**Fusible busway plug-in unit, 400 A**

**Who and why**
Factory electricians feed machines from overhead busway. They need an enclosed, fused switch that plugs into the duct and is worked from the floor.

**Electrical**
- 600 V, 60 Hz, 400 A continuous, indoors to 40 °C, no fan
- Three switched phases, unswitched neutral
- 200 kA with class R fuses (UL 248-12)
- Phase to phase: 25.4 mm of air
- Phase to earth: 12.7 mm of air, 25.4 mm over surfaces

**Use and safety**
- Hookstick (9 mm hook) pull: 250 N at most; survives 250 N with a contact stuck
- Contact speed independent of the hand
- Padlocks off, 8 mm shackle
- At ON the cover stays shut against 100 N at its free edge, unless released by tool
- Cover opens at least 85° and stops there against 50 N at its edge; switch barred from ON while open
- At ON, can't be plugged in or pulled off with 200 N
- Any cable lug takes a 300 N pull

**Size**
- 450 mm wide, 550 mm high, 500 mm out from the duct
- 55 kg, for two fitters

**Must fit**
- Four horizontal bars, 6 mm thick, 66 mm apart, front edges 45 mm behind the mounting face
- Duct flanges 332 mm over their edges, 19 mm deep; front sheet 13 to 16 mm behind the mounting face
- Earthed duct floor, 33 mm below the lowest bar
- M12 support rod
- Cable: one 600 kcmil or two 3/0 AWG; trade size 3 conduit

**Business**
- 400 a year
- Factory cost under $1,100 without fuses; tooling under $30,000

The designer's answer:

## What the brief loads

I take 48 kg as the unit's mass, so it weighs 471 N. Duct clamps could hold it only by friction, and a loose bolt would let it slip. So a welded tab on the M12 rod carries the weight, and four clamps hold the box against the duct.

The worst mechanical case is a stuck contact with 250 N on the hookstick. The eye is 108 mm from the hub and the fork drives the slider 71.5 mm from it: 250 × 108 / 71.5 = 378 N. The slider turns the bail at 235 mm and the bail pushes the crossbar at 145 mm: 378 × 235 / 145 = 613 N. If an outer pole sticks, one arm takes it all.

## Fitting a 295 mm fuse into 450 mm

| Choice | Taken | Alternative | Why it loses |
|---|---|---|---|
| Switch place | Behind the fuses' line ends | In line with them | 318 (fuse and clips) + 111 (switch) + 40 (left margin) = 469 mm, over 450 |
| Fuse direction | Across, stacked at 132 mm | Upright, side by side | The 446 mm cover height becomes width; with hinge and screw heads, 452 mm |
| Break | Two of 12.5 mm per pole | One of 25 mm | Same gap and wipe need 37.5 mm of travel, not 25 |
| Drive | Over-centre spring | Direct link | A slow hand would draw a slow arc |
| Walls | 2 mm steel | 3 mm | About 0.83 m² × 1 mm adds 6.5 kg: 54.5 kg, no margin |

The stabs stand behind the switch, so the straps are short. The load lugs face the back, where the cables bend towards the conduit knockout.

## Making the contacts outrun the hand

The cast handle turns 72°. A fork inside the cover pushes a pin on a slider, which travels 2 × 235 × tan 10° = 83 mm and swings the bail 20°. The bail's crank squeezes the main spring, specified at about 570 N at either end and 1,070 N at dead centre. The spring shortens 5.2 mm, so the hand stores about 820 N × 5.2 mm = 4.3 J.

The fork's mouth is wide, so past dead centre the pin can run ahead of it. The bail arms also have free travel between a washer and a pin on the crossbar. They reach the crossbar only at about dead centre, so at dead centre the contacts are still fully closed or fully open. If the spring breaks, the handle still parts them, but only by about 2 mm. That is no safe OFF at 600 V: the handle needs a longer stroke, to be worked out with the fork, and arms slim enough at the hub to clear the padlock bracket, so that the hand alone opens the full 12.5 mm.

## Carrying 400 A

Each pole has two sprung blades bridging two fixed contacts. At ON they overlap 12.5 mm, of which 8 mm is flat; the rest is lead-in. The tightest copper that carries the whole current is a 35 × 5 mm contact at its 9.3 mm bolt hole: 400 / ((35 − 9.3) × 5) = 3.1 A/mm². I allow 3.5.

The closest phases are two straps where they jog to the 66 mm bar pitch. Their rounded corners lie 52.8 mm between centres, less two 11 mm radii: 30.8 mm of air.

Each break faces three notched steel splitters. Fuse jaws are clamped by a screw and wedge, because copper alone relaxes when warm. A rivet in each load clip admits only class R fuses.

## Interlocks from one slider and one shaft

- At ON, the slider's flange stands in front of a hook on the cover. Its nose frees the hook only in the last 18 mm before OFF. A screwdriver turns the hook clear.
- With the cover open, a sprung bar stands in the slider's way.
- A hook on the bail shaft reaches into the duct. At ON its notch grips the front sheet; off the duct, its tip strikes that sheet.
- The earth finger reaches 94 mm behind the box and the stabs 82 mm, so earth connects first.

## Processes for 400 a year

The tooling limit rules out press dies for the sheet parts, save a small one for the curved padlock bracket, and die casting for the handle. It leaves room for a pole mould: both halves of a housing are the same part, so one cavity makes all 2,400.

| Pieces | Material | Process | What it asks |
|---|---|---|---|
| Box, cover, rails | Steel DC01, 2 and 1.5 mm | Laser, bend, weld, powder coat | Hinge wall separate: a U 400 mm deep would strike a common brake's ram |
| Screen | Steel DC01, 1.5 mm | Turret punch, bend | One slot size, plain bands at bends |
| Slider, bail arms, duct hook, fork | DC01 and S235, 3 to 8 mm | Laser, some bent, zinc | Play in cut holes |
| Bail lever | S355, 5 mm | Laser, weld, zinc | Blend between its arms |
| Clip caps | C45, 4 mm | Laser, bend, harden | 6 mm inner radius |
| Straps, jaws, terminals, blades | ETP copper, 3 to 5 mm | Laser, bend, silver | Bevelled entries |
| Handle | Aluminium A356 | Sand cast, drill | Draft, parting under the arms |
| Pole shells | BMC | Compression mould | 1° draft, one slide for inserts |
| Bases, crossbar | GPO-3, 10 mm | Rout | One thickness, round inside corners |
| Liner, line shield | GPO-3, 1.5 and 2.5 mm | Rout | Flat outlines |
| Lugs | Aluminium 6061-T6 | Saw extrusion, drill, tap | One section |
| Pins and posts | C10C | Turn, peen | Shoulders, soft tails |

Fuses, fasteners, eye bolts, clevis pins and moulding inserts are bought.

## Order of assembly

1. Weld and coat the box; fit the earth parts, stab base and neutral.
2. Build each pole, screw it to the right wall and bolt on the stabs.
3. Add the bail, screen, crossbar, clamps and hasp.
4. Build the mechanism on the bottom wall and fit that wall.
5. Fit the load end and top wall, then the main spring, squeezed on a keeper pin. Draw the keeper, grease, and fit the fuses.
6. Build and hang the cover; screw on its stay.

## Check against the brief

| Target | Verdict |
|---|---|
| 600 V, 400 A at 40 °C | To be tested; 3.1 A/mm² at most |
| Three switched phases, unswitched neutral | Met: three poles; the neutral bar runs unbroken from stab to lug |
| 200 kA; breaking capacity | To be tested |
| 25.4 mm air between phases | Met: 30.8 mm |
| 12.7 mm air to earth | About 14 mm estimated, from a bail arm at ON to strap C; more swing can close it, so work it out with the swing; to be tested |
| 25.4 mm surface to earth | **Missed**: about 20 mm estimated at worst. The screws of the load terminals stand 12 mm from the middle of their pole, which leaves 31.5 mm from washer to rail behind the load base, of which play in the holes can take 1.1 mm; at 22 mm from the middle only 21.5 mm would be left. But from a terminal's edge round the base to the rail it is √(10² + 19.5²) = 21.9 mm, so every path under 25.4 mm must still be traced and lengthened |
| Pull under 250 N | About 165 N estimated, greased, and more once the bail swings further; to be tested. The eyes are 11 mm, for the 9 mm hook |
| 250 N with a contact stuck | Bail arm about 185 MPa, handle arm 250 × 78 / 986 = 20 MPa, or 250 × 78 / 403 = 48 MPa once slimmed to 22 mm, plus about 16 or 27 MPa of shear, as the eye stands 17 mm off the arm's middle; cover flex at the hub and the rest of the path to be tested |
| Speed independent of the hand | Not yet: the hand draws most of the wipe. To be tested once the bail swings further |
| Padlock off | Met: 9 mm holes, which line up only at OFF. A second hole in the hub would let it be locked ON, and nobody could then switch off in an emergency |
| Shut at ON against 100 N | 125 N at the catch; to be tested |
| Release by tool | Met: screwdriver slot |
| Opens 85°, holds 50 N | Angle met: 95°. Stay pull 50 × 400 / 59 = 339 N; to be tested |
| No ON with cover open | Met: the interlock bar's arm stops the slider after 4 of its 83 mm, overlapping it by 5 mm |
| No plugging or removal at ON, 200 N | About 50 MPa in the hook; to be tested |
| 300 N on a lug | Load base about 27 MPa; whole path to be tested, neutral and earth lugs too |
| 450 × 550 × 500 mm | Met: 406 × 487 × 442 mm over hinge, tab and handle; 419 mm wide as the handle swings past level |
| 55 kg | Met: 48 kg |
| Bars, flanges, duct floor, rod, fuses, cable, conduit | Met for most: jaws rest 5 mm apart at 66 mm pitch and bear 21 mm behind the bars' edges; clamps lap the flanges by 13 mm; the earth finger springs 3 mm on the floor; the load clips' 6 mm rivets meet the fuses' notches; lug bore 24 mm, knockout 92 mm. **Missed** for the cable: 600 kcmil has 185 mm to bend in behind the middle load lug, where NEC table 312.6(A) asks for 203 mm, so the box must be 18 mm deeper, or 21 mm if the neutral's standoffs grow. The tab's 13 mm hole fits M12 but runs front to back under the box: an upright rod needs an eye on its end or a tab with an upright hole, and if it drops from above, the tab must also move |
| Cost and tooling | Not costed; served by laser-cut sheet, one shell mould, sand casting and one thickness for bases and crossbar |

Trade-offs I accept, save where I name a change:
- The neutral has only about 10 mm of air to earth. This stays open: the buyer must say whether 12.7 mm applies to it; if so, its standoffs must grow by about 3 mm.
- On opening, the hand draws the blades through most of their wipe before the spring takes over. Let go before that and the switch stays closed. Blades left half drawn at 400 A can burn, so the bail must swing further, and its arms meet the crossbar only once the spring alone can draw the blades. The interlock bar leaves the slider no more than its 83 mm, so the slider's pin must move nearer the bail's shaft, and the swing has to be worked out within the 250 N pull.
- Stabs and line contacts stay live at OFF, behind the screen and line shield.

The model that follows doesn't have these changes yet. I hold back its release for all three: the handle's stroke, the other paths to earth and the bail's swing. The neutral's air, the rod and the cable's room hold it back too.

design.py (build123d, millimetres) builds the pieces and their assembly, and ends with product, the parts list, where each made piece names the folder of its shop programs. Its other words: bodies: what moves as one, the first standing still; joins: how the copies of a body hold; joints: a tree, each at 0 in the pose drawn; stops: copies that meet at the end of a range; loops: pins that close a linkage; couples: gears, screws, belts and cables; followers: pushed along until they touch; springs: their two ends; order: each copy with the way it comes from, and how far; show: about six seconds of the product at work; stands: false if it is held, hung or bolted down; mounted: what a wall, door or bench holds; set: formed after fitting; along: threaded on before the wire is fixed; pushed: stays until it is moved on; yearly: how many are made in a year; spec: the ratings, loads, sizes and flows of such a product; tools: tool points with their payload. Part 1 of 2:

FILE: design.py
"""Fusible busway plug-in unit: 400 A, 600 V, three poles and a neutral; shut, at OFF."""
from math import atan2, cos, degrees, radians, sin, tan

from build123d import *


# Places count from the lower left corner of the cover's face: x right, y back, z up.
PX, NX, PY, NY, PZ, NZ = (1, 0, 0), (-1, 0, 0), (0, 1, 0), (0, -1, 0), (0, 0, 1), (0, 0, -1)
ON_FACE = (Align.CENTER, Align.CENTER, Align.MIN)
PLATE, PLAY, PIN, PIN_HOLE, WASHER = 3, 0.2, 8, 8.3, 1.6
SLOT_END = (PIN_HOLE - PIN) / 2
TAIL, PEG, PEG_TAIL, PEG_LEN = 5, 4, 3, 12.5
PULL_SPAN = 36  # between the pegs of a return spring

# Box and cover
WIDTH, HEIGHT, DEPTH = 400, 446, 400
COVER_T, LIP, WALL, INSET, FLANGE = 1.5, 16, 2, 3.5, 20
LEFT, RIGHT, BACK = INSET + WALL, WIDTH - INSET - WALL, DEPTH - WALL
FLOOR, ROOF, MID = INSET + WALL, HEIGHT - INSET - WALL, HEIGHT / 2
SIDE_SCREW_Y, BACK_SCREW_X, SCREW_RISE = (35, 125, 215, 305), (100, 300), 12
TAB_X, TAB_Y, TAB_W, TAB_DROP = 284, 160, 32, 27
KNOCKOUT, KNOCKOUT_AT = 92, (75, 285)  # for trade size 3 conduit, in the top wall
LIFT = TAB_DROP + TAB_W / 2 - INSET
KNUCKLE, KNUCKLE_R, HINGE_LEN, HINGE_Y, HINGE_Z, OPEN = 24, 2.1, 40, 21, (66, HEIGHT - 66), 95
HINGE = Vector(COVER_T - KNUCKLE_R, HINGE_Y)
STAY_COVER, STAY_WALL, STAY_Z, STAY_BOSS = Vector(76, 21), Vector(116, 30), 436, 5
STAY_OPEN = (HINGE + (STAY_COVER - HINGE).rotate(Axis.Z, -OPEN) - STAY_WALL).length
HASP_Y, HASP_Z, HASP_SWING, HASP_PULL = 26, 218, 13, 33
HASP_PEG, HASP_STOP, HASP_OFF = Vector(1, 22), Vector(20, 0), 2 * WASHER + PLAY + WALL
HASP_ANCHOR = HASP_PEG + Vector(0, PULL_SPAN).rotate(Axis.Z, HASP_PULL)

# Handle
HUB_X, HUB_Z, HUB_R, HUB_HOLE, HUB_BOLTS = 116.5, 99.5, 30, 40, 22
TILT = 36  # to each side of level
ARM_UNDER, ARM_T, ARM_LEN, ARM_TIP, ARM_ROOT, ARM_END, BLEND = 9.5, 5, 124, 134, 19.5, 10, 3
EYE_AT, EYE_LEN, EYE_TOP, EYE_HOLE, EYE_RISE = 108, 30, 42, 11, 29
RIM_R, RIM_TOP, RIM_ARC = 32.5, 28, 104
LOCK_R, LOCK_HALF, LOCK_FOOT, LOCK_BEND, LOCK_HOLE, LOCK_RISE = 36, 15, 48.5, 3, 9, 20
WAVE_T, FORK_T, FORK_LEN, SPUR_W, SPUR_LEN, STOP_T = 1, 8, 91, 16, 52, 4
FORK_MOUTH, FORK_LEAN, WING_ARC, WING_W = 35, 18, 142, 17

# Cover catch
CATCH_X, CATCH_Z, CATCH_Y, CATCH_SWING = 261, 50, 6.5, 15
CATCH_RIVETS, CATCH_PEG, SPACER_LEN = [(0, 19.5), (30, 19.5), (30, -28.5)], -18, 5.5
CATCH_BACK = CATCH_Y - COVER_T - SPACER_LEN - PLATE
DEFEATER, DEFEATER_END, DEFEATER_FLATS, DEFEATER_SLOT = [(PIN, 7), (13, 1.8), (9, 1.2)], -4, 6, 1.8

# Clips for UL 248-12 class R fuses, 400 A, 600 V
FUSE_LEN, FUSE_BODY, FUSE_D, FUSE_BLADE_W, FUSE_BLADE_T = 295, 200, 66, 41.3, 6.35
NOTCH_AT, NOTCH_W, NOTCH_DEEP, REJECT, REJECT_D = 23.8, 7.1, 25.4, 14, 6  # a rivet in the blade's notch locates the fuse and keeps out weaker ones
POLE_PITCH, COPPER = 132, 5
POLE_Z = [MID + i * POLE_PITCH for i in (-1, 0, 1)]
LOAD_X, LINE_X, FUSE_Y, TERMINAL_Y, TERMINAL_W = 85, 333, 69.5, 115, 60
JAW_T, JAW_W, JAW_H, JAW_FOOT, JAW_SCREW_X, JAW_SCREW_Z = 3, 44, 61.5, 27, 8, 18.5
JAW_SCREWS = [(i * JAW_SCREW_X, j * JAW_SCREW_Z) for i in (-1, 1) for j in (-1, 1)]
JAW_OUT, JAW_STOP = FUSE_BLADE_T / 2 + JAW_T, TERMINAL_Y - FUSE_Y - FUSE_BLADE_W / 2 - 2  # the blade seats on a rivet
CAP_T, CAP_W, CAP_LEG, CAP_HOLE = 4, 36, 30, 6.6
WEDGE, WEDGE_W, WEDGE_TOP, WEDGE_DROP, WEDGE_ANGLE, WEDGE_SCREW = 12, 20, 22, 6, 25, 10
CAP_BEND = 1.5 * CAP_T  # a steel that hardens bends no tighter
CAP_TOP = JAW_H + CAP_BEND
BOARD, BASE_X, BASE_LEN, BASE_SCREW_X = 10, (46, 116), 400, (64, 100)
TERMINAL_SCREWS, LOAD_LEG, LINE_LEG = [(-31, -12), (-31, 12)], 41, 31
RAIL_Y, RAIL_X, RAIL_W, RAIL_HOLE_Z = TERMINAL_Y + COPPER + BOARD, (40, 316), 36, 26
RAIL_RIVET_X, RAIL_RIVET_Y, RAIL_GAP, RAIL_GAP_H, TIE_X = (55, 135, 295), 15, (150, 274), 17, 241
LUG_W, LUG_H, LUG_LEN, LUG_Y, LUG_BORE, LUG_FLOOR, LUG_BOLTS = 32, 42, 40, 160, 24, 9, (-10, 10)

# Pole, counted from the middle of its mouth
POLE_X, POLE_Y, LINER_T, DRAFT, SHUT_OFF = 322, 205, 1.5, 1, 3
POLE_LEN, POLE_HALF, POLE_SIDE, EAR_X, EAR_HALF = RIGHT - LINER_T - POLE_X, 60, 46, 43, 79
POLE_SCREW_Y, POLE_SCREW_Z, INSERT_D, INSERT_LEN = 69.5, 26, 9, 18
POLE_BOLT_X, POLE_BOLT_Y, POLE_BOLT_Z, SLEEVE, SLEEVE_HOLE = 40, 40, 19, 9, 9.3
CONTACT_X, CONTACT_Y, GAP, WIPE, OVERRUN = (20, 55), 20, 12.5, 12.5, 1
STROKE = GAP + WIPE
BEVEL_ANGLE, JAW_BEVEL = 15, 1.8
BLADE_BEVELS = [(1.2, BEVEL_ANGLE), (2.5, 45)]  # depth and angle of the ramp, and of the nose that finds the contact
SPLITTER_X, SPLITTER_Y, SPLITTER_HALF = (7.5, 12, 16.5), (25, 53), 15.8
CHUTE_X, CHUTE_Y, CHUTE_HALF, EXHAUST_X, EXHAUST_HALF = (4, 20.5), (23, 56.5), 13, (5, 17), 5
CARRIER_T, CARRIER_X, CARRIER_HALF, CARRIER_W, HEAD_LEN, HEAD_W = 2.5, (-29, 30), 27, 30, 8, 38
BLADE_T, BLADE_LEN, BLADE_PIN_X = 4, 76, -1  # at ON the springs stand over the middle of the overlap
CONTACT_SPRING = CARRIER_HALF - CARRIER_T - 1.5 * BLADE_T
CROSSBAR_X, CROSSBAR_LEN, CROSSBAR_W, CARRIER_SCREW = POLE_X + CARRIER_X[0], 324, 76, 12
STUD_Z, STUD_LEN, EYE_X, PAD_T = (MID - POLE_PITCH / 2, MID + POLE_PITCH / 2), 100, 342, 3

# Slider, bail and toggle
SLIDER_X, SLIDER_Y, SLIDER_Z, SLIDER_NOSE = (12, 286), (18, 72), FLOOR + WASHER + PLAY, 300
OVERSHOOT = 4  # room at each end for the slider, which swings on with the lever when the crank stops
GUIDE_X, GUIDE_Y, DRIVE_X, DRIVE_Z, LEVER_PIN = (108, 274), 42, 78, 28, Vector(170, 115)
BAIL, SWING, SHAFT_D, JOURNAL, JOURNAL_LEN = Vector(272, 350), 10, 20, 12, 5  # SWING to each side of dead centre
LEVER_Z, LEVER_T, LEVER_BLEND, BAIL_T, ARM_OFF, HOOK_Z, HOOK_SLOT = 14, 5, 30, 4, 53, 155.5, 44
TRAVEL = 2 * (BAIL.Y - LEVER_PIN.Y) * tan(radians(SWING))
CRANK, CRANK_R, TOGGLE, SEAT, SEAT_T, TOGGLE_Z, KEEPER = 130, 13, 76, 17.5, 3, 21, 9
CRANK_PIN, POST = BAIL + Vector(-CRANK, 0).rotate(Axis.Z, -SWING), BAIL - Vector(CRANK + TOGGLE, 0)
TOGGLE_WAY = (POST - CRANK_PIN).normalized()
MAIN_SPRING = (POST - CRANK_PIN).length - 2 * SEAT
BAR_X, BAR_PEG, BAR_TRAVEL = 381, Vector(365, 145), 7
BAR_RIVETS = [(BAR_X, 50), (BAR_X, 110), (310, 86)]

# Screen
SCREEN_X, SCREEN_Y, SCREEN_Z, SCREEN_LIP, SCREEN_FOOT = 253, 257, (28, HEIGHT - 28), 30, 22
SCREEN_NOTCH, SCREEN_SCREW_Z, VENT, VENT_PITCH = (145, 346), (88, HEIGHT - 88), (13, 4.5), (16, 7.5)
SHIELD_Y, SHIELD_T, GROOVE = SCREEN_Y + COVER_T, 2.5, 3.5
SHIELD_RIVETS = [(20.5, MID + i * VENT_PITCH[1]) for i in (-22, -6, 6, 22)]  # on the lip, each in the place of a slot

# Busway face, the maker's own: four bars 6 thick run along x, from 45 behind the box, in a steel duct 270 high inside
DUCT_INSIDE, DUCT_FLANGES, DUCT_FLANGE_T = 270, 332, 19  # its flanges, 16 wide, seat on the back wall
STAB_X, STAB_W, STAB_PITCH, STAB_LEN, STAB_BOLT_X, STAB_BOLT_Y = 331, 40, 66, 68, 10, 12
STAB_Z = [MID + (i - 1.5) * STAB_PITCH for i in range(4)]
STAB_ROOT, CREEPAGE, JOG_Y, SHOULDER = 24, 26, 311, 3
STAB_STUDS = [(x, MID + s * 152) for x in (275, 381) for s in (-1, 1)]
CLAMP_X, CLAMP_Z, CLAMP_T, CLAMP_W, CLAMP_GRIP, CLAMP_DRAW = (40, WIDTH - 40), 204, 4, 60, 13, 0.7
NEUTRAL_Y, NEUTRAL_Z, NEUTRAL_LUG_X, NEUTRAL_SCREW_X = 375, 229, 38, (72, 96)
STANDOFFS = [(x, z) for x in (70, 120) for z in (160, 288)]
EARTH_X, EARTH_Z, FINGER_X = 85, 110, (100, 140)


def place(x, y, z, up=PZ, along=None):
    """A place in the box, with the piece's z and x axes."""
    return Location(Plane((x, y, z + LIFT), x_dir=along or (PY if up in (PX, NX) else PX), z_dir=up))


def bent(t, *points, r=None):
    """Section of bent sheet about a middle line; the inner radius is t unless given."""
    points = [Vector(p) for p in points]
    lefts = [Vector(PZ).cross(b - a).normalized() for a, b in zip(points, points[1:])]
    corners = [(p, (a + b) * (t / 2 / (1 + a.dot(b))), a.cross(b).Z) for p, a, b in zip(points, lefts[:1] + lefts, lefts + lefts[-1:])]
    with BuildSketch(mode=Mode.PRIVATE) as section:
        Polygon(*[p - mitre for p, mitre, _ in corners], *[p + mitre for p, mitre, _ in corners[::-1]])
        for p, mitre, turn in corners[1:-1]:
            inward = mitre if turn > 0 else -mitre
            for corner, radius in ((p + inward, r or t), (p - inward, (r or t) + t)):
                fillet(section.vertices().sort_by_distance(corner)[0], radius)
    return section.sketch


def fold(plane, span, t, *points, r=None):
    """Adds a bent strip that runs over the span, square to the plane."""
    extrude(plane.offset(span[0]) * bent(t, *points, r=r), amount=span[1] - span[0], dir=plane.z_dir)


def block(xs, ys, zs, mode=Mode.ADD):
    with Locations((xs[0], ys[0], zs[0])):
        Box(xs[1] - xs[0], ys[1] - ys[0], zs[1] - zs[0], align=Align.MIN, mode=mode)


def patch(xs, ys, r=0, mode=Mode.ADD):
    with Locations((sum(xs) / 2, sum(ys) / 2)):
        if r:
            RectangleRounded(xs[1] - xs[0], ys[1] - ys[0], r, mode=mode)
        else:
            Rectangle(xs[1] - xs[0], ys[1] - ys[0], mode=mode)


def holes(d, points, plane=Plane.XY, depth=None):
    with Locations(plane), Locations(*points):
        Hole(d / 2, depth)


def slot(a, b, width=PIN_HOLE, mode=Mode.SUBTRACT):
    SlotCenterPoint((Vector(a) + Vector(b)) / 2, b, width, mode=mode)


def about(size, middle=0):
    return middle - size / 2, middle + size / 2


def turned(z, *steps):
    """A stepped pin from height z upward, by diameter and length."""
    with BuildPart() as p:
        for d, length in steps:
            with Locations((0, 0, z)):
                Cylinder(d / 2, length, align=ON_FACE)
            z += length
    return p.part


def ring(outer, bore, length):
    with BuildPart() as p:
        Cylinder(outer / 2, length, align=ON_FACE)
        Hole(bore / 2)
    return p.part


def staked(tail, grip, *steps):
    """A pin that stands on a plate at z = 0, its tail peened over behind the plate."""
    return turned(-grip - 1.2, (tail + 2.5, 1.2), (tail, grip), *steps)


# ---------------------------------------------------------------- box
END_SCREW_Z = (INSET + SCREW_RISE, HEIGHT - INSET - SCREW_RISE)
POLE_SCREWS = [(POLE_Y + i * POLE_SCREW_Y, z + j * POLE_SCREW_Z) for z in POLE_Z for i in (-1, 1) for j in (-1, 1)]


def make_box_body():
    x, y = RIGHT + WALL / 2, BACK + WALL / 2
    with BuildPart() as p:
        fold(Plane.XY, (INSET, HEIGHT - INSET), WALL, (INSET, y), (x, y), (x, COVER_T))
        holes(5.5, [(y, z) for y in SIDE_SCREW_Y for z in END_SCREW_Z], Plane.YZ)
        holes(7.5, POLE_SCREWS, Plane.YZ)
        holes(TAIL + 0.1, [(HASP_Y, HASP_Z), HASP_STOP + (HASP_Y, HASP_Z)], Plane.YZ)
        holes(PEG_TAIL + 0.1, [HASP_ANCHOR + (HASP_Y, HASP_Z)], Plane.YZ)
        holes(5.5, [(x, z) for x in BACK_SCREW_X for z in END_SCREW_Z], Plane.XZ)
        holes(6, STAB_STUDS, Plane.XZ)
        holes(10.5, [(x, MID + s * CLAMP_Z) for x in CLAMP_X for s in (-1, 1)], Plane.XZ)
        holes(9, [(EARTH_X + x, EARTH_Z) for x in LUG_BOLTS], Plane.XZ)
        holes(8.7, STANDOFFS, Plane.XZ)
        holes(5.5, [(SCREEN_X - 14, z) for z in SCREEN_SCREW_Z], Plane.XZ)
        with BuildSketch(Plane.XZ.offset(-DEPTH)):  # stab window and duct hook's slot
            patch(about(STAB_W + 2 * CREEPAGE, STAB_X), about(3 * STAB_PITCH + 13 + 2 * CREEPAGE, MID), 6)
            patch(about(HOOK_SLOT, BAIL.X), about(7, HOOK_Z + PLATE / 2), 2)
        extrude(amount=WALL, mode=Mode.SUBTRACT)
    return p.part


def make_hinge_wall():
    x, y = LEFT - WALL / 2, BACK - WALL / 2
    with BuildPart() as p:  # a wall of its own, as a U so deep would strike the brake's ram
        fold(Plane.XY, (INSET, HEIGHT - INSET), WALL, (x, COVER_T), (x, y), (INSET + FLANGE, y))
        holes(5.5, [(y, z) for y in SIDE_SCREW_Y for z in END_SCREW_Z], Plane.YZ)
    return p.part


def end_wall():
    """Outer face on z = 0, three flanges upward."""
    m, rear = WALL / 2, BACK - 2 * WALL
    with BuildPart() as p:
        fold(Plane.XZ, (-rear, -COVER_T), WALL, (LEFT + m, FLANGE), (LEFT + m, m), (RIGHT - m, m), (RIGHT - m, FLANGE))
        fold(Plane.YZ, (CLAMP_X[0] + 12, CLAMP_X[1] - 12), WALL, (rear - 10, m), (BACK - m, m), (BACK - m, FLANGE))
        holes(3.8, [(y, SCREW_RISE) for y in SIDE_SCREW_Y], Plane.YZ)
        holes(3.8, [(x, SCREW_RISE) for x in BACK_SCREW_X], Plane.XZ)
    return p.part


def make_bottom_wall():
    with BuildPart() as p:
        add(end_wall())
        holes(4.2, [(x, RAIL_Y + RAIL_RIVET_Y) for x in RAIL_RIVET_X])
        holes(JOURNAL + 2, [BAIL])
        holes(PIN + 0.1, [POST])
        holes(TAIL + 0.1, [(x, GUIDE_Y) for x in GUIDE_X] + BAR_RIVETS)
        holes(PEG_TAIL + 0.1, [BAR_PEG - (0, PULL_SPAN)])
    return p.part


def make_top_wall():
    with BuildPart() as p:
        add(end_wall().mirror(Plane.XY))
        holes(4.2, [(x, RAIL_Y + RAIL_RIVET_Y) for x in RAIL_RIVET_X])
        holes(JOURNAL + 0.4, [BAIL])
        holes(5.5, [STAY_WALL])
        with BuildSketch(), Locations(KNOCKOUT_AT):  # the slug hangs on two ties
            Circle(KNOCKOUT / 2)
            Circle(KNOCKOUT / 2 - WALL, mode=Mode.SUBTRACT)
            Rectangle(3, KNOCKOUT + 2, mode=Mode.SUBTRACT)
        extrude(amount=-WALL, mode=Mode.SUBTRACT)
    return p.part


def make_hanger_tab():
    with BuildPart() as p:
        fold(Plane.YZ, about(TAB_W), PLATE, (40, -PLATE / 2), (PLATE / 2, -PLATE / 2), (PLATE / 2, -TAB_DROP))
        with BuildSketch(Plane.XZ), Locations((0, -TAB_DROP)):
            Circle(TAB_W / 2)
        extrude(amount=-PLATE)
        holes(13, [(0, -TAB_DROP)], Plane.XZ)  # for an M12 drop rod
    return p.part


def make_bottom_rail():
    with BuildPart() as p:
        for span in ((RAIL_X[0], RAIL_GAP[0]), (RAIL_GAP[1], RAIL_X[1])):  # the bail's lever passes between the feet
            fold(Plane.YZ, span, WALL, (25, WALL / 2), (WALL / 2, WALL / 2), (WALL / 2, RAIL_W))
        block(RAIL_X, (0, WALL), (RAIL_GAP_H, RAIL_W))
        holes(5, [(x, RAIL_HOLE_Z) for x in (*BASE_SCREW_X, 142, 178, 214)], Plane.XZ)  # three stay unused in this unit
        holes(4.2, [(x, RAIL_RIVET_Y) for x in RAIL_RIVET_X])
    return p.part


def make_top_rail():
    return make_bottom_rail().mirror(Plane.XY)


def make_tie_rod():
    return turned(-BASE_LEN / 2, (4, BASE_LEN))


def hinge_leaf(t, plate, knuckles):
    """The pin's axis is z; the leaf runs toward +y."""
    r = KNUCKLE_R + t / 2
    with BuildPart() as p:
        block(about(t, r), (5, plate), about(HINGE_LEN))
        for z0, z1 in knuckles:
            with BuildSketch(Plane.XY.offset(z0)):
                with BuildLine():
                    Line((r, 5), (r, 0))
                    CenterArc((0, 0), r, 0, -270)
                trace(line_width=t)
            extrude(amount=z1 - z0)
    return p.part


def make_box_leaf():
    return hinge_leaf(WALL, 26, [(-HINGE_LEN / 2, -KNUCKLE / 2 - 0.3), (KNUCKLE / 2 + 0.3, HINGE_LEN / 2)])


def make_cover_leaf():
    return hinge_leaf(COVER_T, 17.5, [about(KNUCKLE)])


def make_cover():
    m, edge = COVER_T / 2, 2 * COVER_T
    with BuildPart() as p:
        fold(Plane.XY, (edge, HEIGHT - edge), COVER_T, (m, LIP), (m, m), (WIDTH - m, m), (WIDTH - m, LIP))
        fold(Plane.YZ, (edge, WIDTH - edge), COVER_T, (LIP, m), (m, m), (m, HEIGHT - m), (LIP, HEIGHT - m))
        for z in (m, HEIGHT - m):  # the upper and lower lips close the corners
            block((0, WIDTH), (edge, LIP), about(COVER_T, z))
        holes(HUB_HOLE, [(HUB_X, HUB_Z)], Plane.XZ)
        holes(9.5, [(CATCH_X, CATCH_Z)], Plane.XZ)
        holes(3.3, [(CATCH_X + x, CATCH_Z + z) for x, z in CATCH_RIVETS], Plane.XZ)
        block((RIGHT - HASP_OFF - 0.8, RIGHT + 0.5), (0, COVER_T), (HASP_Z + 3.5, HASP_Z + 33), Mode.SUBTRACT)
    return p.part


def make_stay_bracket():
    with BuildPart() as p:
        fold(Plane.YZ, (-20, 28), WALL, (WALL / 2, -18), (WALL / 2, WALL / 2), (29, WALL / 2))
        fillet(p.edges().filter_by(Axis.Z).group_by(Axis.Y)[-1], 6)
        holes(TAIL + 0.1, [(0, STAY_COVER.Y - COVER_T)])
    return p.part


def make_stay():
    with BuildPart() as p:
        with BuildSketch():
            slot((0, 0), (STAY_OPEN + 2, 0), 18, Mode.ADD)
            slot((38, 0), (STAY_OPEN - SLOT_END, 0))
        extrude(amount=WALL)
        Hole(PIN_HOLE / 2)
    return p.part


def make_hasp():
    nose = -HASP_Y - 0.7
    with BuildPart() as p:  # the pivot is in line with the hook, so a pull on the cover doesn't lift it
        with BuildSketch() as s:
            Polygon((30, -10), (30, 14), (9, 19), (9, 28), (-6, 28), (-12, 23), (-44, 23), (-59, 16),
                    (nose - 2, -1.5), (nose, -1.5), (nose, 4.5), (-20, 4.5), (-12, -10))
            corners = s.vertices().sort_by(Axis.X)
            fillet(corners[:2] + corners[-2:], 4)
            with Locations((-39, 14)):  # keyhole for a padlock
                Circle(4.5, mode=Mode.SUBTRACT)
            slot((-39, 14), (-32, 14), 4)
            slot(HASP_STOP + (0, SLOT_END), HASP_STOP.rotate(Axis.Z, HASP_SWING) - (0, SLOT_END))
        extrude(amount=WALL)
        Hole(PIN_HOLE / 2)
        holes(PEG_TAIL + 0.1, [HASP_PEG])
    return p.part


def vents(start, end, z0, z1):
    """Middles of the staggered slots that fit on one face of the screen."""
    columns = [(i, MID + i * VENT_PITCH[1]) for i in range(-25, 26)]
    rows = range(int((end - start - VENT[0]) / VENT_PITCH[0] * 2) + 1)
    return [(start + (VENT[0] + j * VENT_PITCH[0]) / 2, z) for j in rows for i, z in columns if (i + j) % 2 and z0 < z < z1]


def make_screen():
    t, depth, sill = COVER_T, BACK - SCREEN_Y, NEUTRAL_Y - 14 - SCREEN_Y
    with BuildPart() as p:
        fold(Plane.XY, SCREEN_Z, t, (SCREEN_LIP, t / 2), (t / 2, t / 2), (t / 2, depth - t / 2), (-SCREEN_FOOT, depth - t / 2))
        block((-SCREEN_FOOT, t), (sill, depth), SCREEN_NOTCH, Mode.SUBTRACT)
        with BuildSketch(Plane.YZ), Locations(*vents(8, sill - 3, *SCREEN_Z)):  # plain bands at the bends
            SlotOverall(*VENT)
        extrude(amount=t, mode=Mode.SUBTRACT)
        with BuildSketch(Plane.XZ), Locations(*[at for at in vents(6, SCREEN_LIP - 3, *SCREEN_Z) if at not in SHIELD_RIVETS]):
            SlotOverall(*VENT)
        extrude(amount=-t, mode=Mode.SUBTRACT)
        with BuildSketch(Plane.XZ.offset(-depth)), Locations(*vents(3 - SCREEN_FOOT, -6, *SCREEN_Z)):
            SlotOverall(*VENT)
        extrude(amount=t, mode=Mode.SUBTRACT)
        holes(3.8, [(-14, z) for z in SCREEN_SCREW_Z], Plane.XZ)
        holes(4.2, SHIELD_RIVETS, Plane.XZ)
    return p.part


def make_line_shield():
    """Shuts off the straps, which stay live at OFF. Its teeth slide into grooves of the poles."""
    end = RIGHT - LINER_T - 2
    with BuildPart() as p:
        with BuildSketch():
            patch((SCREEN_X + 10, end), SCREEN_Z, 3)
            patch((SCREEN_X + SCREEN_LIP + 5, end), (LEVER_Z + LEVER_T + 2, ROOF - 4), 3)
            for z in POLE_Z:
                patch((POLE_X - 2, WIDTH), about(2 * (POLE_SIDE - GROOVE + 1), z), 2.5, Mode.SUBTRACT)
            for s in (-1, 1):  # the bail's arms
                patch((CROSSBAR_X - 2, WIDTH), about(BAIL_T + 5, MID + s * (ARM_OFF + BAIL_T / 2)), 2.5, Mode.SUBTRACT)
            fillet([vertices().sort_by_distance((SCREEN_X + SCREEN_LIP + 5, z))[0] for z in SCREEN_Z], 3)
        extrude(amount=SHIELD_T)
        holes(4.2, [(SCREEN_X + x, z) for x, z in SHIELD_RIVETS])
    return p.part


def make_liner():
    with BuildPart() as p:
        with BuildSketch():
            patch((77, BACK - BOARD - 2), about(394, MID), 4)
        extrude(amount=LINER_T)
        holes(7.5, POLE_SCREWS)
    return p.part


def make_duct_clamp():
    """Slides out in its slot to pass the busway's flange."""
    m, edge = CLAMP_T / 2, CLAMP_Z - DUCT_FLANGES / 2
    web, toe = edge - CLAMP_T - m, DUCT_FLANGE_T - CLAMP_DRAW + m
    with BuildPart() as p:
        fold(Plane.YZ, about(CLAMP_W), CLAMP_T, (-14, m), (web, m), (web, toe), (edge + CLAMP_GRIP, toe))
        with BuildSketch():
            slot((0, -1), (0, CLAMP_GRIP + 0.5), 9, Mode.ADD)
        extrude(amount=CLAMP_T, mode=Mode.SUBTRACT)
    return p.part


def make_earth_finger():
    """Springs 3 on the duct's floor, 33 below the lowest bar, and meets the duct before the stabs meet the bars."""
    floor = EARTH_Z - MID + DUCT_INSIDE / 2
    with BuildPart() as p:
        block((-22, FINGER_X[1]), (-27, 13), (0, WALL))
        fold(Plane.YZ, FINGER_X, WALL, (0, 1), (floor - 3, 1), (floor + 2, 74), (floor - 6, 94), r=4)
        holes(9, [(x, 0) for x in LUG_BOLTS])
    return p.part


# ---------------------------------------------------------------- handle and cover catch
HUB_HOLES = [(0, -HUB_BOLTS / 2), (0, HUB_BOLTS / 2)]


def handle_casting():
    """The cover's face is z = 0; the mould parts at the arms' underside."""
    top = ARM_UNDER + ARM_T
    with BuildPart() as p:
        with BuildSketch(Plane.XY.offset(ARM_UNDER)) as s:
            Polygon((0, -ARM_ROOT), (ARM_LEN, -ARM_END), (ARM_TIP, 0), (ARM_LEN, ARM_END), (0, ARM_ROOT))
            mirror(about=Plane.YZ)
            Circle(HUB_R)
            fillet(s.vertices(), BLEND)
        extrude(amount=ARM_T, taper=2)
        Cone(25, HUB_R - BLEND, ARM_UNDER, align=ON_FACE)
        fillet(p.edges().sort_by_distance((HUB_R - BLEND, 0, ARM_UNDER))[0], BLEND)
        with BuildSketch(Plane.XZ.rotated((0, 0, -90 - RIM_ARC / 2))):  # padlock flange
            Polygon((RIM_R - 4.8, ARM_UNDER), (RIM_R, ARM_UNDER), (RIM_R - 0.5, RIM_TOP), (RIM_R - 4, RIM_TOP), (RIM_R - 4.8, top))
        revolve(revolution_arc=RIM_ARC)
        with Locations((0, 0, ARM_UNDER)):
            Cone(23.5, RIM_R - 4.8, ARM_T, align=ON_FACE, mode=Mode.SUBTRACT)
        with BuildSketch(Plane.XY.offset(ARM_UNDER)):
            for x in (-EYE_AT, EYE_AT):
                patch(about(EYE_LEN, x), (ARM_END - 0.5, ARM_END + 4.2))
        extrude(amount=EYE_TOP - ARM_UNDER, taper=1.2)
        fillet(p.edges().filter_by(Axis.Y).group_by(Axis.Z)[-1], 10)
        fillet([p.edges().sort_by_distance((x, ARM_END - 1, top))[0] for x in (-EYE_AT, EYE_AT)], BLEND)
    return p.part


def lock_plane():
    """Outer mouth of the padlock hole in the hub's flange, which meets the bracket's hole only at OFF."""
    way = Vector(0, -1).rotate(Axis.Z, TILT)
    return Plane(way * RIM_R + (0, 0, LOCK_RISE), z_dir=way)


def make_handle():
    with BuildPart() as p:
        add(handle_casting())
        holes(8.5, HUB_HOLES)
        holes(EYE_HOLE, [(-EYE_AT, EYE_RISE), (EYE_AT, EYE_RISE)], Plane.XZ)
        holes(LOCK_HOLE, [(0, 0)], lock_plane(), 8)
    return p.part


def make_lock_bracket():
    m = COVER_T / 2
    with BuildPart() as p:
        revolve(Plane.XZ.rotated((0, 0, -135)) * bent(COVER_T, (LOCK_R + m, RIM_TOP), (LOCK_R + m, m), (60, m), r=LOCK_BEND), revolution_arc=90)
        block(about(2 * LOCK_HALF), (-LOCK_FOOT, 0), (0, RIM_TOP), Mode.INTERSECT)
        holes(LOCK_HOLE, [(0, LOCK_RISE)], Plane.XZ, 60)
    return p.part


def make_hub_disc():
    with BuildPart() as p:
        Cylinder(HUB_HOLE / 2 - PLAY, COVER_T + WAVE_T, align=ON_FACE)
        holes(8.5, HUB_HOLES)
    return p.part


def make_fork():
    """Drawn with the handle level. The wide mouth lets the spring run ahead of the hand, and its faces lean so as to push along the slider.
    If handle and switch disagree, a wing lands on the pin's end and the cover won't shut.."""
    drop = HUB_Z - DRIVE_Z
    middle = degrees(atan2(DRIVE_X + TRAVEL / 2 - HUB_X, drop))
    face = [(Vector(PIN / 2, y).rotate(Axis.Z, -FORK_LEAN) - (0, drop)).rotate(Axis.Z, FORK_MOUTH / 2) for y in (10, -25)]
    wing = Vector(0, -2 * FORK_LEN).rotate(Axis.Z, WING_ARC / 2)
    with BuildSketch() as half:
        Circle(FORK_LEN)
        Circle(FORK_LEN - WING_W, mode=Mode.SUBTRACT)
        Polygon((0, 0), (0, -FORK_LEN + 1), (46, -62), (22, 0))
        Polygon((0, 0), (0, face[0].Y), *face, (FORK_LEN, -FORK_LEN), wing, mode=Mode.INTERSECT)
        fillet([v for v in half.vertices() if v.X > 1 and Vector(v).length > HUB_R], 2)
    with BuildPart() as p:
        with BuildSketch():
            add([half.sketch, half.sketch.mirror(Plane.YZ)], rotation=middle)
            Circle(27)
            patch(about(SPUR_W), (0, SPUR_LEN), 2)
        extrude(amount=FORK_T)
        holes(8, HUB_HOLES)
    return p.part


def make_handle_stop():
    flank = [(SPUR_W / 2 / cos(radians(TILT)) + y * tan(radians(TILT)), y) for y in (0, SPUR_LEN + 4)]
    with BuildPart() as p:  # the fork's spur swings between its ears
        with BuildSketch():
            patch(about(130), (26, SPUR_LEN + 22), 3)
            Polygon(*flank, *[(-x, y) for x, y in flank[::-1]], mode=Mode.SUBTRACT)
        extrude(amount=STOP_T)
    return p.part


def make_defeater():
    with BuildPart() as p:
        add(turned(DEFEATER_END, *DEFEATER))
        for s in (-1, 1):  # two flats turn the catch
            block(about(PIN), about(2, s * (DEFEATER_FLATS / 2 + 1)), (DEFEATER_END, PLATE), Mode.SUBTRACT)
        with BuildSketch(p.faces().sort_by(Axis.Z)[-1]):
            Rectangle(14, 1.5)
        extrude(amount=-DEFEATER_SLOT, mode=Mode.SUBTRACT)
    return p.part


def make_catch():
    with BuildPart() as p:  # at ON its hook lies behind the slider's flange; its slope rides over that as the cover shuts
        fold(Plane.XZ, (-7, 34), PLATE, (44, PLATE / 2), (58.5, PLATE / 2), (58.5, -36))
        with BuildSketch(Plane.YZ):
            Polygon((7, PLATE), (-14, PLATE), (-14, -16), (-34, -16), (-34, -18), (-24, -36), (-20, -36), (7, -9))
        extrude(amount=60, mode=Mode.INTERSECT)
        with BuildSketch():
            patch((CATCH_PEG - 7, 50), (-14, 7), 3)
            patch((34, 41), (-34, 0), 2)
        extrude(amount=PLATE)
        with BuildSketch():
            Circle(PIN / 2 + 0.1)
            Rectangle(10, 6.2, mode=Mode.INTERSECT)
        extrude(amount=PLATE, mode=Mode.SUBTRACT)
        holes(PEG_TAIL + 0.1, [(CATCH_PEG, 0)])
    return p.part


def make_catch_plate():
    with BuildPart() as p:
        with BuildSketch() as s:
            Polygon((-9, -8), (22, -36), (37, -36), (37, 27), (6, 27), (-12, PULL_SPAN + 7), (-25, PULL_SPAN + 7), (-25, 26), (-9, 12))
            fillet(s.vertices(), 3)
        extrude(amount=PLATE)
        Hole(PIN_HOLE / 2)
        holes(3.3, CATCH_RIVETS)
        holes(PEG_TAIL + 0.1, [(CATCH_PEG, PULL_SPAN)])
    return p.part


def make_catch_spacer():
    return ring(8, 3.4, SPACER_LEN)


# ---------------------------------------------------------------- mechanism
def make_slider():
    front, rear = SLIDER_Y
    m, lock = PLATE / 2, 15
    with BuildPart() as p:
        with BuildSketch():
            patch(SLIDER_X, (front + 2 * PLATE, rear))
            with Locations((LEVER_PIN.X, rear)):
                Trapezoid(64, LEVER_PIN.Y + 11 - rear, 70, align=(Align.CENTER, Align.MIN))
            for x in GUIDE_X:
                slot((x - TRAVEL - OVERSHOOT, GUIDE_Y), (x + OVERSHOOT, GUIDE_Y))
        extrude(amount=PLATE)
        for span, height in (((22, 134), 33), ((179, SLIDER_X[1]), lock)):  # drive flange, cover interlock flange
            fold(Plane.YZ, span, PLATE, (front + m, height), (front + m, m), (front + 10, m))
        block((SLIDER_X[1], SLIDER_NOSE), (front, front + PLATE), (2 * PLATE, lock))  # holds the catch until the contacts are open
        holes(PIN + 0.1, [LEVER_PIN])
        holes(PIN + 0.1, [(DRIVE_X, DRIVE_Z - SLIDER_Z)], Plane.XZ)
    return p.part


def make_interlock_bar():
    """Pressed back by the cover; with the cover open its arm stands in the slider's way."""
    peg = BAR_PEG - (BAR_X, 0)
    with BuildPart() as p:
        with BuildSketch():
            patch(about(16), (12, peg.Y))
            patch((SLIDER_X[1] + 4 - BAR_X, 8), (SLIDER_Y[1] + 2, SLIDER_Y[1] + 31), 1)
            patch((peg.X - 7, 8), about(14, peg.Y), 3)
            for x, y in BAR_RIVETS:
                slot((x - BAR_X, y - 1), (x - BAR_X, y + BAR_TRAVEL - SLOT_END))
        extrude(amount=WALL)
        fold(Plane.YZ, about(16), WALL, (COVER_T + 1, 14), (COVER_T + 1, 1), (14, 1))
        holes(PEG_TAIL + 0.1, [peg])
    return p.part


def make_bail_shaft():
    return turned(PLAY - JOURNAL_LEN, (JOURNAL, JOURNAL_LEN), (SHAFT_D, ROOF - FLOOR - PLATE - 1.5), (JOURNAL, JOURNAL_LEN))


def make_bail_lever():
    """At dead centre, where the slot for the slider's pin stands square to its travel; the short arm takes the main spring."""
    far, near = (LEVER_PIN - BAIL).rotate(Axis.Z, SWING) - (0, 2.5), (LEVER_PIN + (TRAVEL, 0) - BAIL).rotate(Axis.Z, -SWING) + (0, 1.5)
    with BuildPart() as p:
        with BuildSketch():
            Circle(20)
            for tip, r in ((near, 11), (Vector(-CRANK, 0), CRANK_R)):
                side = tip.normalized().rotate(Axis.Z, 90)
                Polygon(side * -20, tip - side * r, tip + side * r, side * 20)
            fillet(vertices().sort_by_distance((near.normalized() + NX) * 20)[0], LEVER_BLEND)  # between the arms
            with Locations((-CRANK, 0)):
                Circle(CRANK_R)
            slot(near, far, 22, Mode.ADD)
            slot(near, far)
        extrude(amount=LEVER_T)
        Hole(SHAFT_D / 2 + 0.1)
        holes(PIN + 0.1, [(-CRANK, 0)])
    return p.part


def make_bail_arm():
    """At OFF. Its nose opens the switch by the crossbar's washer, its straight back closes it by the eye pin.
    Between the two it runs free until the toggle is past dead centre.."""
    pad, ends = CROSSBAR_X + PAD_T - BAIL.X, (Vector(EYE_X + STROKE, POLE_Y) - BAIL).rotate(Axis.Z, -SWING)
    back = [Vector(ends.X - PIN / 2, ends.Y + y).rotate(Axis.Z, -SWING) for y in (-6, 22)]
    with BuildPart() as p:
        with BuildSketch() as s:
            Polygon((-12, -6), (pad + 9, -108), (pad + 2, -172), *back, (pad + 28, -108), (12, 6))
            fillet(s.vertices(), 2)
            Circle(14.5)
            with Locations((pad + 7, -149)):
                Circle(7)
        extrude(amount=BAIL_T)
        Hole(SHAFT_D / 2 + 0.1)
    return p.part


def make_duct_hook():
    with BuildPart() as p:  # at ON its notch grips the duct's wall, or its tip bars plugging in
        with BuildSketch():
            Circle(16)
            patch(about(20), (0, 145), 4)
            patch((-14, -1), (62, 72), 1.5, Mode.SUBTRACT)
        extrude(amount=PLATE)
        Hole(SHAFT_D / 2 + 0.1)
    return p.part


def make_toggle_channel():
    """Carries the shaft and the spring's post."""
    y, m, end = CRANK * sin(radians(SWING)) + CRANK_R + PLATE / 2, PLATE / 2, -CRANK - TOGGLE - 16
    with BuildPart() as p:
        fold(Plane.YZ, (end, 30 - CRANK), PLATE, (-y, 18), (-y, m), (y, m), (y, 18))
        block((end, 20), about(2 * y - 3 * PLATE), (0, PLATE))
        Hole(JOURNAL / 2 + 0.2)
        holes(PIN + 0.1, [POST - BAIL])
    return p.part


def make_spring_guide():
    """Two lie head to tail inside the main spring. For fitting, a 3 mm keeper pin through one's nose and the other's slot holds it squeezed.."""
    reach = (POST - CRANK_PIN).length + KEEPER + 1.5
    with BuildPart() as p:
        with BuildSketch():
            patch((-KEEPER - 5, reach + 5), about(14.3), 3)
            patch((-5, SEAT - SEAT_T), about(20), 1)
            patch((6, SEAT - SEAT_T), about(26), 1)
            slot((TOGGLE - 1, 0), (reach - PIN_HOLE / 2, 0))
        extrude(amount=PLATE)
        Hole(PIN_HOLE / 2)
        holes(3.2, [(-KEEPER, 0)])
    return p.part


def toggle_pin(grip, collar):
    return staked(PIN, grip, (16, collar), (PIN, 2 * PLATE + 0.6), (6, 0.75), (PIN, 2))  # groove for DIN 6799 6


def make_crank_pin():
    return toggle_pin(LEVER_T, TOGGLE_Z - LEVER_Z - LEVER_T)


def make_spring_post():
    return toggle_pin(WALL + PLATE, TOGGLE_Z - FLOOR - PLATE)


def make_drive_pin():
    return staked(PIN, PLATE, (14, 1.2), (PIN, 13.8))


def make_pivot_rivet():
    return staked(TAIL, WALL, (PIN, WASHER + WALL + 2 * PLAY), (14, 2))


def make_hasp_rivet():
    return staked(TAIL, WALL, (PIN, HASP_OFF + PLAY), (14, 2))


def make_guide_rivet():
    return staked(TAIL, WALL, (PIN, WASHER + PLATE + 2 * PLAY), (14, 2))


def make_stay_boss():
    return ring(22, 5.5, STAY_BOSS)  # spreads the pull of the stay in the wall


def make_stay_stud():
    with BuildPart() as p:  # screwed on once the cover is hung
        add(turned(0, (PIN, ROOF - STAY_BOSS - STAY_Z + WASHER + WALL + 1), (14, 2)))
        Hole(2.5)
    return p.part


def make_spring_peg(grip=WALL):
    return staked(PEG_TAIL, grip, (PEG, PEG_LEN), (6, 1.2))


def make_catch_peg():
    return make_spring_peg(PLATE)


def make_main_spring():
    return ring(25, 16, MAIN_SPRING)


def make_return_spring():
    return ring(6, 4.6, PULL_SPAN + PEG)  # its hooks go round the pegs


# ---------------------------------------------------------------- poles
POLE_BOLTS = [(POLE_BOLT_X, -POLE_BOLT_Y), (POLE_BOLT_X, POLE_BOLT_Y)]
INSERTS = [Location(Plane.YZ.offset(POLE_LEN)) * Pos(s * POLE_SCREW_Y, POLE_SCREW_Z) for s in (-1, 1)]


def pole_hollows():
    """The rooms that open on a pole shell's parting face."""
    lean = CARRIER_HALF * tan(radians(DRAFT))
    head = (CARRIER_X[1] - HEAD_LEN - lean - OVERRUN, CARRIER_X[1] + STROKE + lean + OVERRUN)
    inside = [((-5, head[1]), about(CARRIER_W + 3.5), CARRIER_HALF + 0.4),  # carrier's guide
              (head, about(HEAD_W + 2), CARRIER_HALF + 0.4),  # its head stops at both ends
              ((-5, BLADE_PIN_X + STROKE + 9.5), about(16.5), CARRIER_HALF + 5),  # blade pin
              ((-5, 34.5), about(BLADE_LEN + 6), 9),  # arc chamber
              (about(CONTACT_X[1] - CONTACT_X[0] + 0.4, sum(CONTACT_X) / 2), about(200), COPPER / 2),
              (EXHAUST_X, about(2 * POLE_HALF + 10), EXHAUST_HALF)]  # a vent behind each chute
    for s in (-1, 1):  # open chutes, whose splitters stand by their edges in grooves
        inside.append((CHUTE_X, sorted(s * y for y in CHUTE_Y), CHUTE_HALF))
        inside += [(about(2.7, x), about(SPLITTER_Y[1] - SPLITTER_Y[0] + 0.9, s * sum(SPLITTER_Y) / 2), SPLITTER_HALF + PLAY) for x in SPLITTER_X]
    with BuildPart() as p:
        for xs, ys, deep in inside:
            with BuildSketch():
                patch(xs, ys)
            extrude(amount=deep, taper=SHUT_OFF if xs[0] < 0 or xs == EXHAUST_X else DRAFT)
    return p.part


def make_pole_shell():
    """Half a pole housing, parting face on z = 0; two alike close on the contacts."""
    coring = [((5, 66), about(38), 9)] + [(xs, about(y1 - 24.5, s * (y1 + 24.5) / 2), deep) for s in (-1, 1)
                                          for xs, y1, deep in (((5, 30), 55.5, 26), ((24, 66), 55.5, 34), ((48, 66), 60.5, 34))]
    with BuildPart() as p:
        with BuildSketch():
            patch((0, POLE_LEN + 5), about(2 * POLE_HALF))
            patch((EAR_X, POLE_LEN + 5), about(2 * EAR_HALF))
        extrude(amount=POLE_SIDE, taper=DRAFT)
        split(bisect_by=Plane.YZ.offset(POLE_LEN), keep=Keep.BOTTOM)
        chamfer(p.edges().filter_by(Axis.Y).group_by(Axis.Z)[-1].sort_by(Axis.X)[-1], 4)
        add(pole_hollows(), mode=Mode.SUBTRACT)
        for xs, ys, deep in coring:
            with BuildSketch(Plane.XY.offset(POLE_SIDE)):
                patch(xs, ys, 3)
            extrude(amount=-deep, taper=DRAFT, mode=Mode.SUBTRACT)
        with BuildSketch(Plane.XY.offset(POLE_SIDE)):  # grooves for the line shield
            for s in (-1, 1):
                patch((-5, POLE_LEN + 5), about(SHIELD_T + 1.5, s * (SHIELD_Y + SHIELD_T / 2 - POLE_Y)))
        extrude(amount=-GROOVE, taper=DRAFT, mode=Mode.SUBTRACT)
        with Locations((0, 0, POLE_BOLT_Z - 10)), Locations(*POLE_BOLTS):
            Cone(9, 8.5, 10, align=ON_FACE)
        with Locations(*POLE_BOLTS):
            Cone(SLEEVE_HOLE / 2, SLEEVE_HOLE / 2 + POLE_BOLT_Z * tan(radians(DRAFT)), POLE_BOLT_Z, align=ON_FACE, mode=Mode.SUBTRACT)
        with Locations(*INSERTS):
            Hole(INSERT_D / 2, INSERT_LEN)
    return p.part


def make_bolt_sleeve():
    return ring(SLEEVE, 6.2, 2 * POLE_BOLT_Z - 1)  # keeps the housing's bolt dead where it passes the copper


def make_arc_splitter():
    with BuildPart() as p:
        with BuildSketch():
            patch(SPLITTER_Y, about(2 * SPLITTER_HALF), 1)
            patch((0, BLADE_LEN / 2 + 3), about(18), 4, Mode.SUBTRACT)
            slot((0, 0), (BLADE_LEN / 2 + 4, 0), 4)  # draws the arc in
        extrude(amount=WALL / 2, both=True)
    return p.part


def make_carrier():
    x, z = CARRIER_X[0] + CARRIER_T / 2, CARRIER_HALF - CARRIER_T / 2
    with BuildPart() as p:
        fold(Plane.XZ, about(CARRIER_W), CARRIER_T, (CARRIER_X[1], -z), (x, -z), (x, z), (CARRIER_X[1], z))
        for side in (-z, z):
            block((CARRIER_X[1] - HEAD_LEN, CARRIER_X[1]), about(HEAD_W), about(CARRIER_T, side))
        holes(6.3, [(BLADE_PIN_X, 0)])
        holes(6.4, [(0, -CARRIER_SCREW), (0, CARRIER_SCREW)], Plane.YZ)
    return p.part


def bevel(x, t, width, deep, angle=BEVEL_ANGLE):
    """Cuts a lead-in on the top of the edge at x."""
    with BuildSketch(Plane.XZ, mode=Mode.PRIVATE) as s:
        Polygon((x, t - deep), (x, t), (x - deep / tan(radians(angle)), t))
    extrude(s.sketch, amount=width / 2, both=True, mode=Mode.SUBTRACT)


def make_contact_blade():
    tip = CONTACT_X[0] - GAP
    with BuildPart() as p:  # its top face wipes the contacts
        block((CARRIER_X[0] + CARRIER_T + 0.3, tip), about(BLADE_LEN), (0, BLADE_T))
        for deep, angle in BLADE_BEVELS:
            bevel(tip, BLADE_T, BLADE_LEN, deep, angle)
        holes(6.3, [(BLADE_PIN_X, 0)])
    return p.part


def make_blade_spacer():
    return ring(15, 6.3, BLADE_T)


def make_blade_pin():
    """Ties the carrier's legs against the contact springs. It is non-magnetic, so that no iron ring closes round the blades."""
    return turned(-CARRIER_HALF - 2, (10, 2), (6, 2 * CARRIER_HALF), (5, 0.75), (6, 2))  # groove for DIN 6799 5


def make_contact_spring():
    return ring(11, 7.8, CONTACT_SPRING)


def make_crossbar():
    with BuildPart() as p:
        with BuildSketch():
            RectangleRounded(CROSSBAR_W, CROSSBAR_LEN, 2)
        extrude(amount=BOARD)
        holes(6, [(0, z - MID + s * CARRIER_SCREW) for z in POLE_Z for s in (-1, 1)])
        holes(9, [(0, z - MID) for z in STUD_Z])
    return p.part


def make_load_contact():
    (x0, x1), top, leg = CONTACT_X, TERMINAL_Y - POLE_Y, LINE_X + LINE_LEG - POLE_X
    with BuildPart() as p:
        with BuildSketch():
            Polygon((x0, top), (leg - 6, top), (x1, top + 19), (x1, -CONTACT_Y), (x0, -CONTACT_Y))
        extrude(amount=COPPER / 2, both=True)
        holes(SLEEVE_HOLE, POLE_BOLTS[:1])
    return p.part


def line_strap(pole):
    """Fixed contact, strap and stab tongue in one, in its pole's frame."""
    jog, x, y = STAB_Z[pole] - POLE_Z[pole], STAB_X - POLE_X, BACK - POLE_Y
    (x0, x1), (s0, s1) = CONTACT_X, about(STAB_W + 2 * SHOULDER, x)
    with BuildPart() as p:
        fold(Plane.YZ, (s0, x1), COPPER, (CONTACT_Y, 0), (JOG_Y - POLE_Y, 0), (JOG_Y - POLE_Y, jog), (y + STAB_ROOT, jog), r=6)
        with BuildSketch():
            Polygon((x0, 0), (x1, 0), (x1, 135), (s1, 165), (s1, y - BOARD), (s0, y - BOARD), (s0, 160), (x0, 115))
            patch(about(STAB_W, x), (y - BOARD, y + STAB_ROOT))
        extrude(amount=POLE_PITCH, both=True, mode=Mode.INTERSECT)
        holes(SLEEVE_HOLE, POLE_BOLTS[1:])
        holes(6.6, [(x + s * STAB_BOLT_X, y + STAB_BOLT_Y) for s in (-1, 1)])
    return p.part


def make_strap_a():
    return line_strap(0)


def make_strap_b():
    return line_strap(1)


def make_strap_c():
    return line_strap(2)


def make_neutral_bar():
    """From its stab, at the origin, along the back to its lug."""
    lug, drop, half, reach = NEUTRAL_LUG_X - STAB_X, NEUTRAL_Z - STAB_Z[3], STAB_W / 2, NEUTRAL_Y - BACK
    wide = half + SHOULDER
    with BuildPart() as p:
        with BuildSketch():
            Polygon((wide, 12), (wide, 44), (-38, 44), (-155, drop + half), (lug - 16, drop + half), (lug - 16, drop - half), (-138, drop - half), (-30, -5), (-30, 12))
        extrude(amount=-COPPER)
        fold(Plane.YZ, (-wide, wide), COPPER, (20, -COPPER / 2), (0, -COPPER / 2), (0, reach + BOARD), r=6)
        block((-half, half), about(COPPER), (reach - STAB_ROOT, reach + BOARD))
        holes(6.6, [(s * STAB_BOLT_X, reach - STAB_BOLT_Y) for s in (-1, 1)], Plane.XZ)
        holes(9, [(lug, drop + y) for y in LUG_BOLTS])
        holes(6, [(x - STAB_X, drop) for x in NEUTRAL_SCREW_X])
    return p.part


def make_neutral_base():
    with BuildPart() as p:
        with BuildSketch() as s:
            patch((58, SCREEN_X - 2), (SCREEN_NOTCH[0] + 1, 300))
            patch((SCREEN_X - 36, SCREEN_X - 2), (300, SCREEN_NOTCH[1] - 1))  # fills the screen's notch
            fillet(s.vertices(), 3.5)
        extrude(amount=BOARD)
        holes(6.6, STANDOFFS + [(x, NEUTRAL_Z) for x in NEUTRAL_SCREW_X])
    return p.part

def make_stab_base():
    with BuildPart() as p:
        with BuildSketch():
            patch((266, RIGHT - 2.5), about(326, MID), 4)
            for z in STAB_Z:
                patch(about(STAB_W + 2.5, STAB_X), about(COPPER + 1, z), 2.2, Mode.SUBTRACT)
            patch(about(HOOK_SLOT, BAIL.X), about(7, HOOK_Z + PLATE / 2), 2.5, Mode.SUBTRACT)
        extrude(amount=BOARD)
        holes(6.6, STAB_STUDS)
    return p.part


def make_stab_jaw():
    with BuildPart() as p:  # bowed clear of the 6 mm busbar, which it grips at its crown; the crowns rest 5 apart
        fold(Plane.YZ, about(STAB_W), JAW_T, (PLAY, 1.5), (STAB_ROOT + 2, 1.5), (42, 5), (STAB_LEN, 1.4), (STAB_LEN + 16, 5.7))
        holes(6.6, [(-STAB_BOLT_X, STAB_BOLT_Y), (STAB_BOLT_X, STAB_BOLT_Y)])
    return p.part


def make_stab_spring():
    with BuildPart() as p:  # backs the jaw at its crown
        fold(Plane.YZ, about(STAB_W), 1, (1, 0.5), (STAB_ROOT, 0.5), (42, 6), (STAB_LEN - 4, 1), r=5)
        holes(6.6, [(-STAB_BOLT_X, STAB_BOLT_Y), (STAB_BOLT_X, STAB_BOLT_Y)])
    return p.part


# ---------------------------------------------------------------- fuse clips and load end
def terminal(start, leg, drop):
    """A copper angle under a fuse clip; the clip's middle is the origin."""
    m = COPPER / 2
    with BuildPart() as p:
        fold(Plane.XZ, about(TERMINAL_W), COPPER, (start, -m), (leg - m, -m), (leg - m, -drop))
        fillet(p.edges().filter_by(Axis.Z).group_by(Axis.X)[0], 3)
        holes(5, JAW_SCREWS)
    return p.part


def make_line_terminal():
    with BuildPart() as p:
        add(terminal(-30, LINE_LEG, POLE_Y - POLE_HALF - TERMINAL_Y))
        block((POLE_X + CONTACT_X[0] - LINE_X, LINE_LEG), about(COPPER + 0.15), (-50, 0), Mode.SUBTRACT)  # the contact is brazed in
    return p.part


def make_load_terminal():
    with BuildPart() as p:
        add(terminal(BASE_X[0] - LOAD_X, LOAD_LEG, LUG_Y + LUG_LEN / 2 - TERMINAL_Y))
        holes(6.6, TERMINAL_SCREWS)
        holes(9, [(0, TERMINAL_Y - LUG_Y + y) for y in LUG_BOLTS], Plane.YZ)
    return p.part


def make_fuse_jaw():
    """Stands along x; the face that meets the fuse's blade is on top."""
    m = JAW_T / 2
    with BuildPart() as p:
        fold(Plane.XZ, about(JAW_W), JAW_T, (JAW_H, m), (m, m), (m, JAW_OUT - JAW_FOOT))
        bevel(JAW_H, JAW_T, JAW_W, JAW_BEVEL)
        holes(4.2, [(JAW_STOP, 0)])
        holes(REJECT_D + PLAY, [(JAW_STOP + REJECT, 0)])
        holes(5.5, [(s * JAW_SCREW_X, JAW_OUT - JAW_SCREW_Z) for s in (-1, 1)], Plane.YZ)
    return p.part


def make_clip_cap():
    """Its inner top is z = 0. The long leg hooks on the rivet's head; the wedge draws up between the other and a jaw."""
    m, slope, hook = CAP_T / 2, tan(radians(WEDGE_ANGLE)), JAW_STOP - CAP_TOP
    y = -JAW_OUT - WEDGE_TOP + WEDGE_DROP * slope - m / cos(radians(WEDGE_ANGLE))
    with BuildPart() as p:
        fold(Plane.YZ, about(CAP_W), CAP_T, (JAW_OUT + m, hook - 7), (JAW_OUT + m, m), (y + m * slope, m), (y - CAP_LEG * slope, -CAP_LEG), r=CAP_BEND)
        holes(CAP_HOLE, [(0, -JAW_OUT - WEDGE_SCREW)])
        for d, z in ((7.4, hook), (11.5, hook + REJECT)):
            holes(d, [(0, z)], Plane.XZ, JAW_OUT + CAP_T)
    return p.part


def make_clip_wedge():
    with BuildPart() as p:
        with BuildSketch(Plane.YZ):
            Polygon((0, 0), (-WEDGE_TOP, 0), (-WEDGE_TOP - WEDGE * tan(radians(WEDGE_ANGLE)), -WEDGE), (0, -WEDGE))
        extrude(amount=WEDGE_W / 2, both=True)
        holes(6, [(0, -WEDGE_SCREW)])
    return p.part


def lug_section():
    with BuildSketch(mode=Mode.PRIVATE) as s:  # UL 486: one cable of 3 AWG to 600 kcmil, or two of 3/0
        patch(about(LUG_W), (0, LUG_H), 1.5)
        with Locations((0, LUG_FLOOR + LUG_BORE / 2)):
            Circle(LUG_BORE / 2, mode=Mode.SUBTRACT)
        with Locations((0, LUG_FLOOR + LUG_BORE - 4)):
            Circle(6.5, mode=Mode.SUBTRACT)
        fillet(s.face().inner_wires()[0].vertices(), 1.5)
    return s.sketch
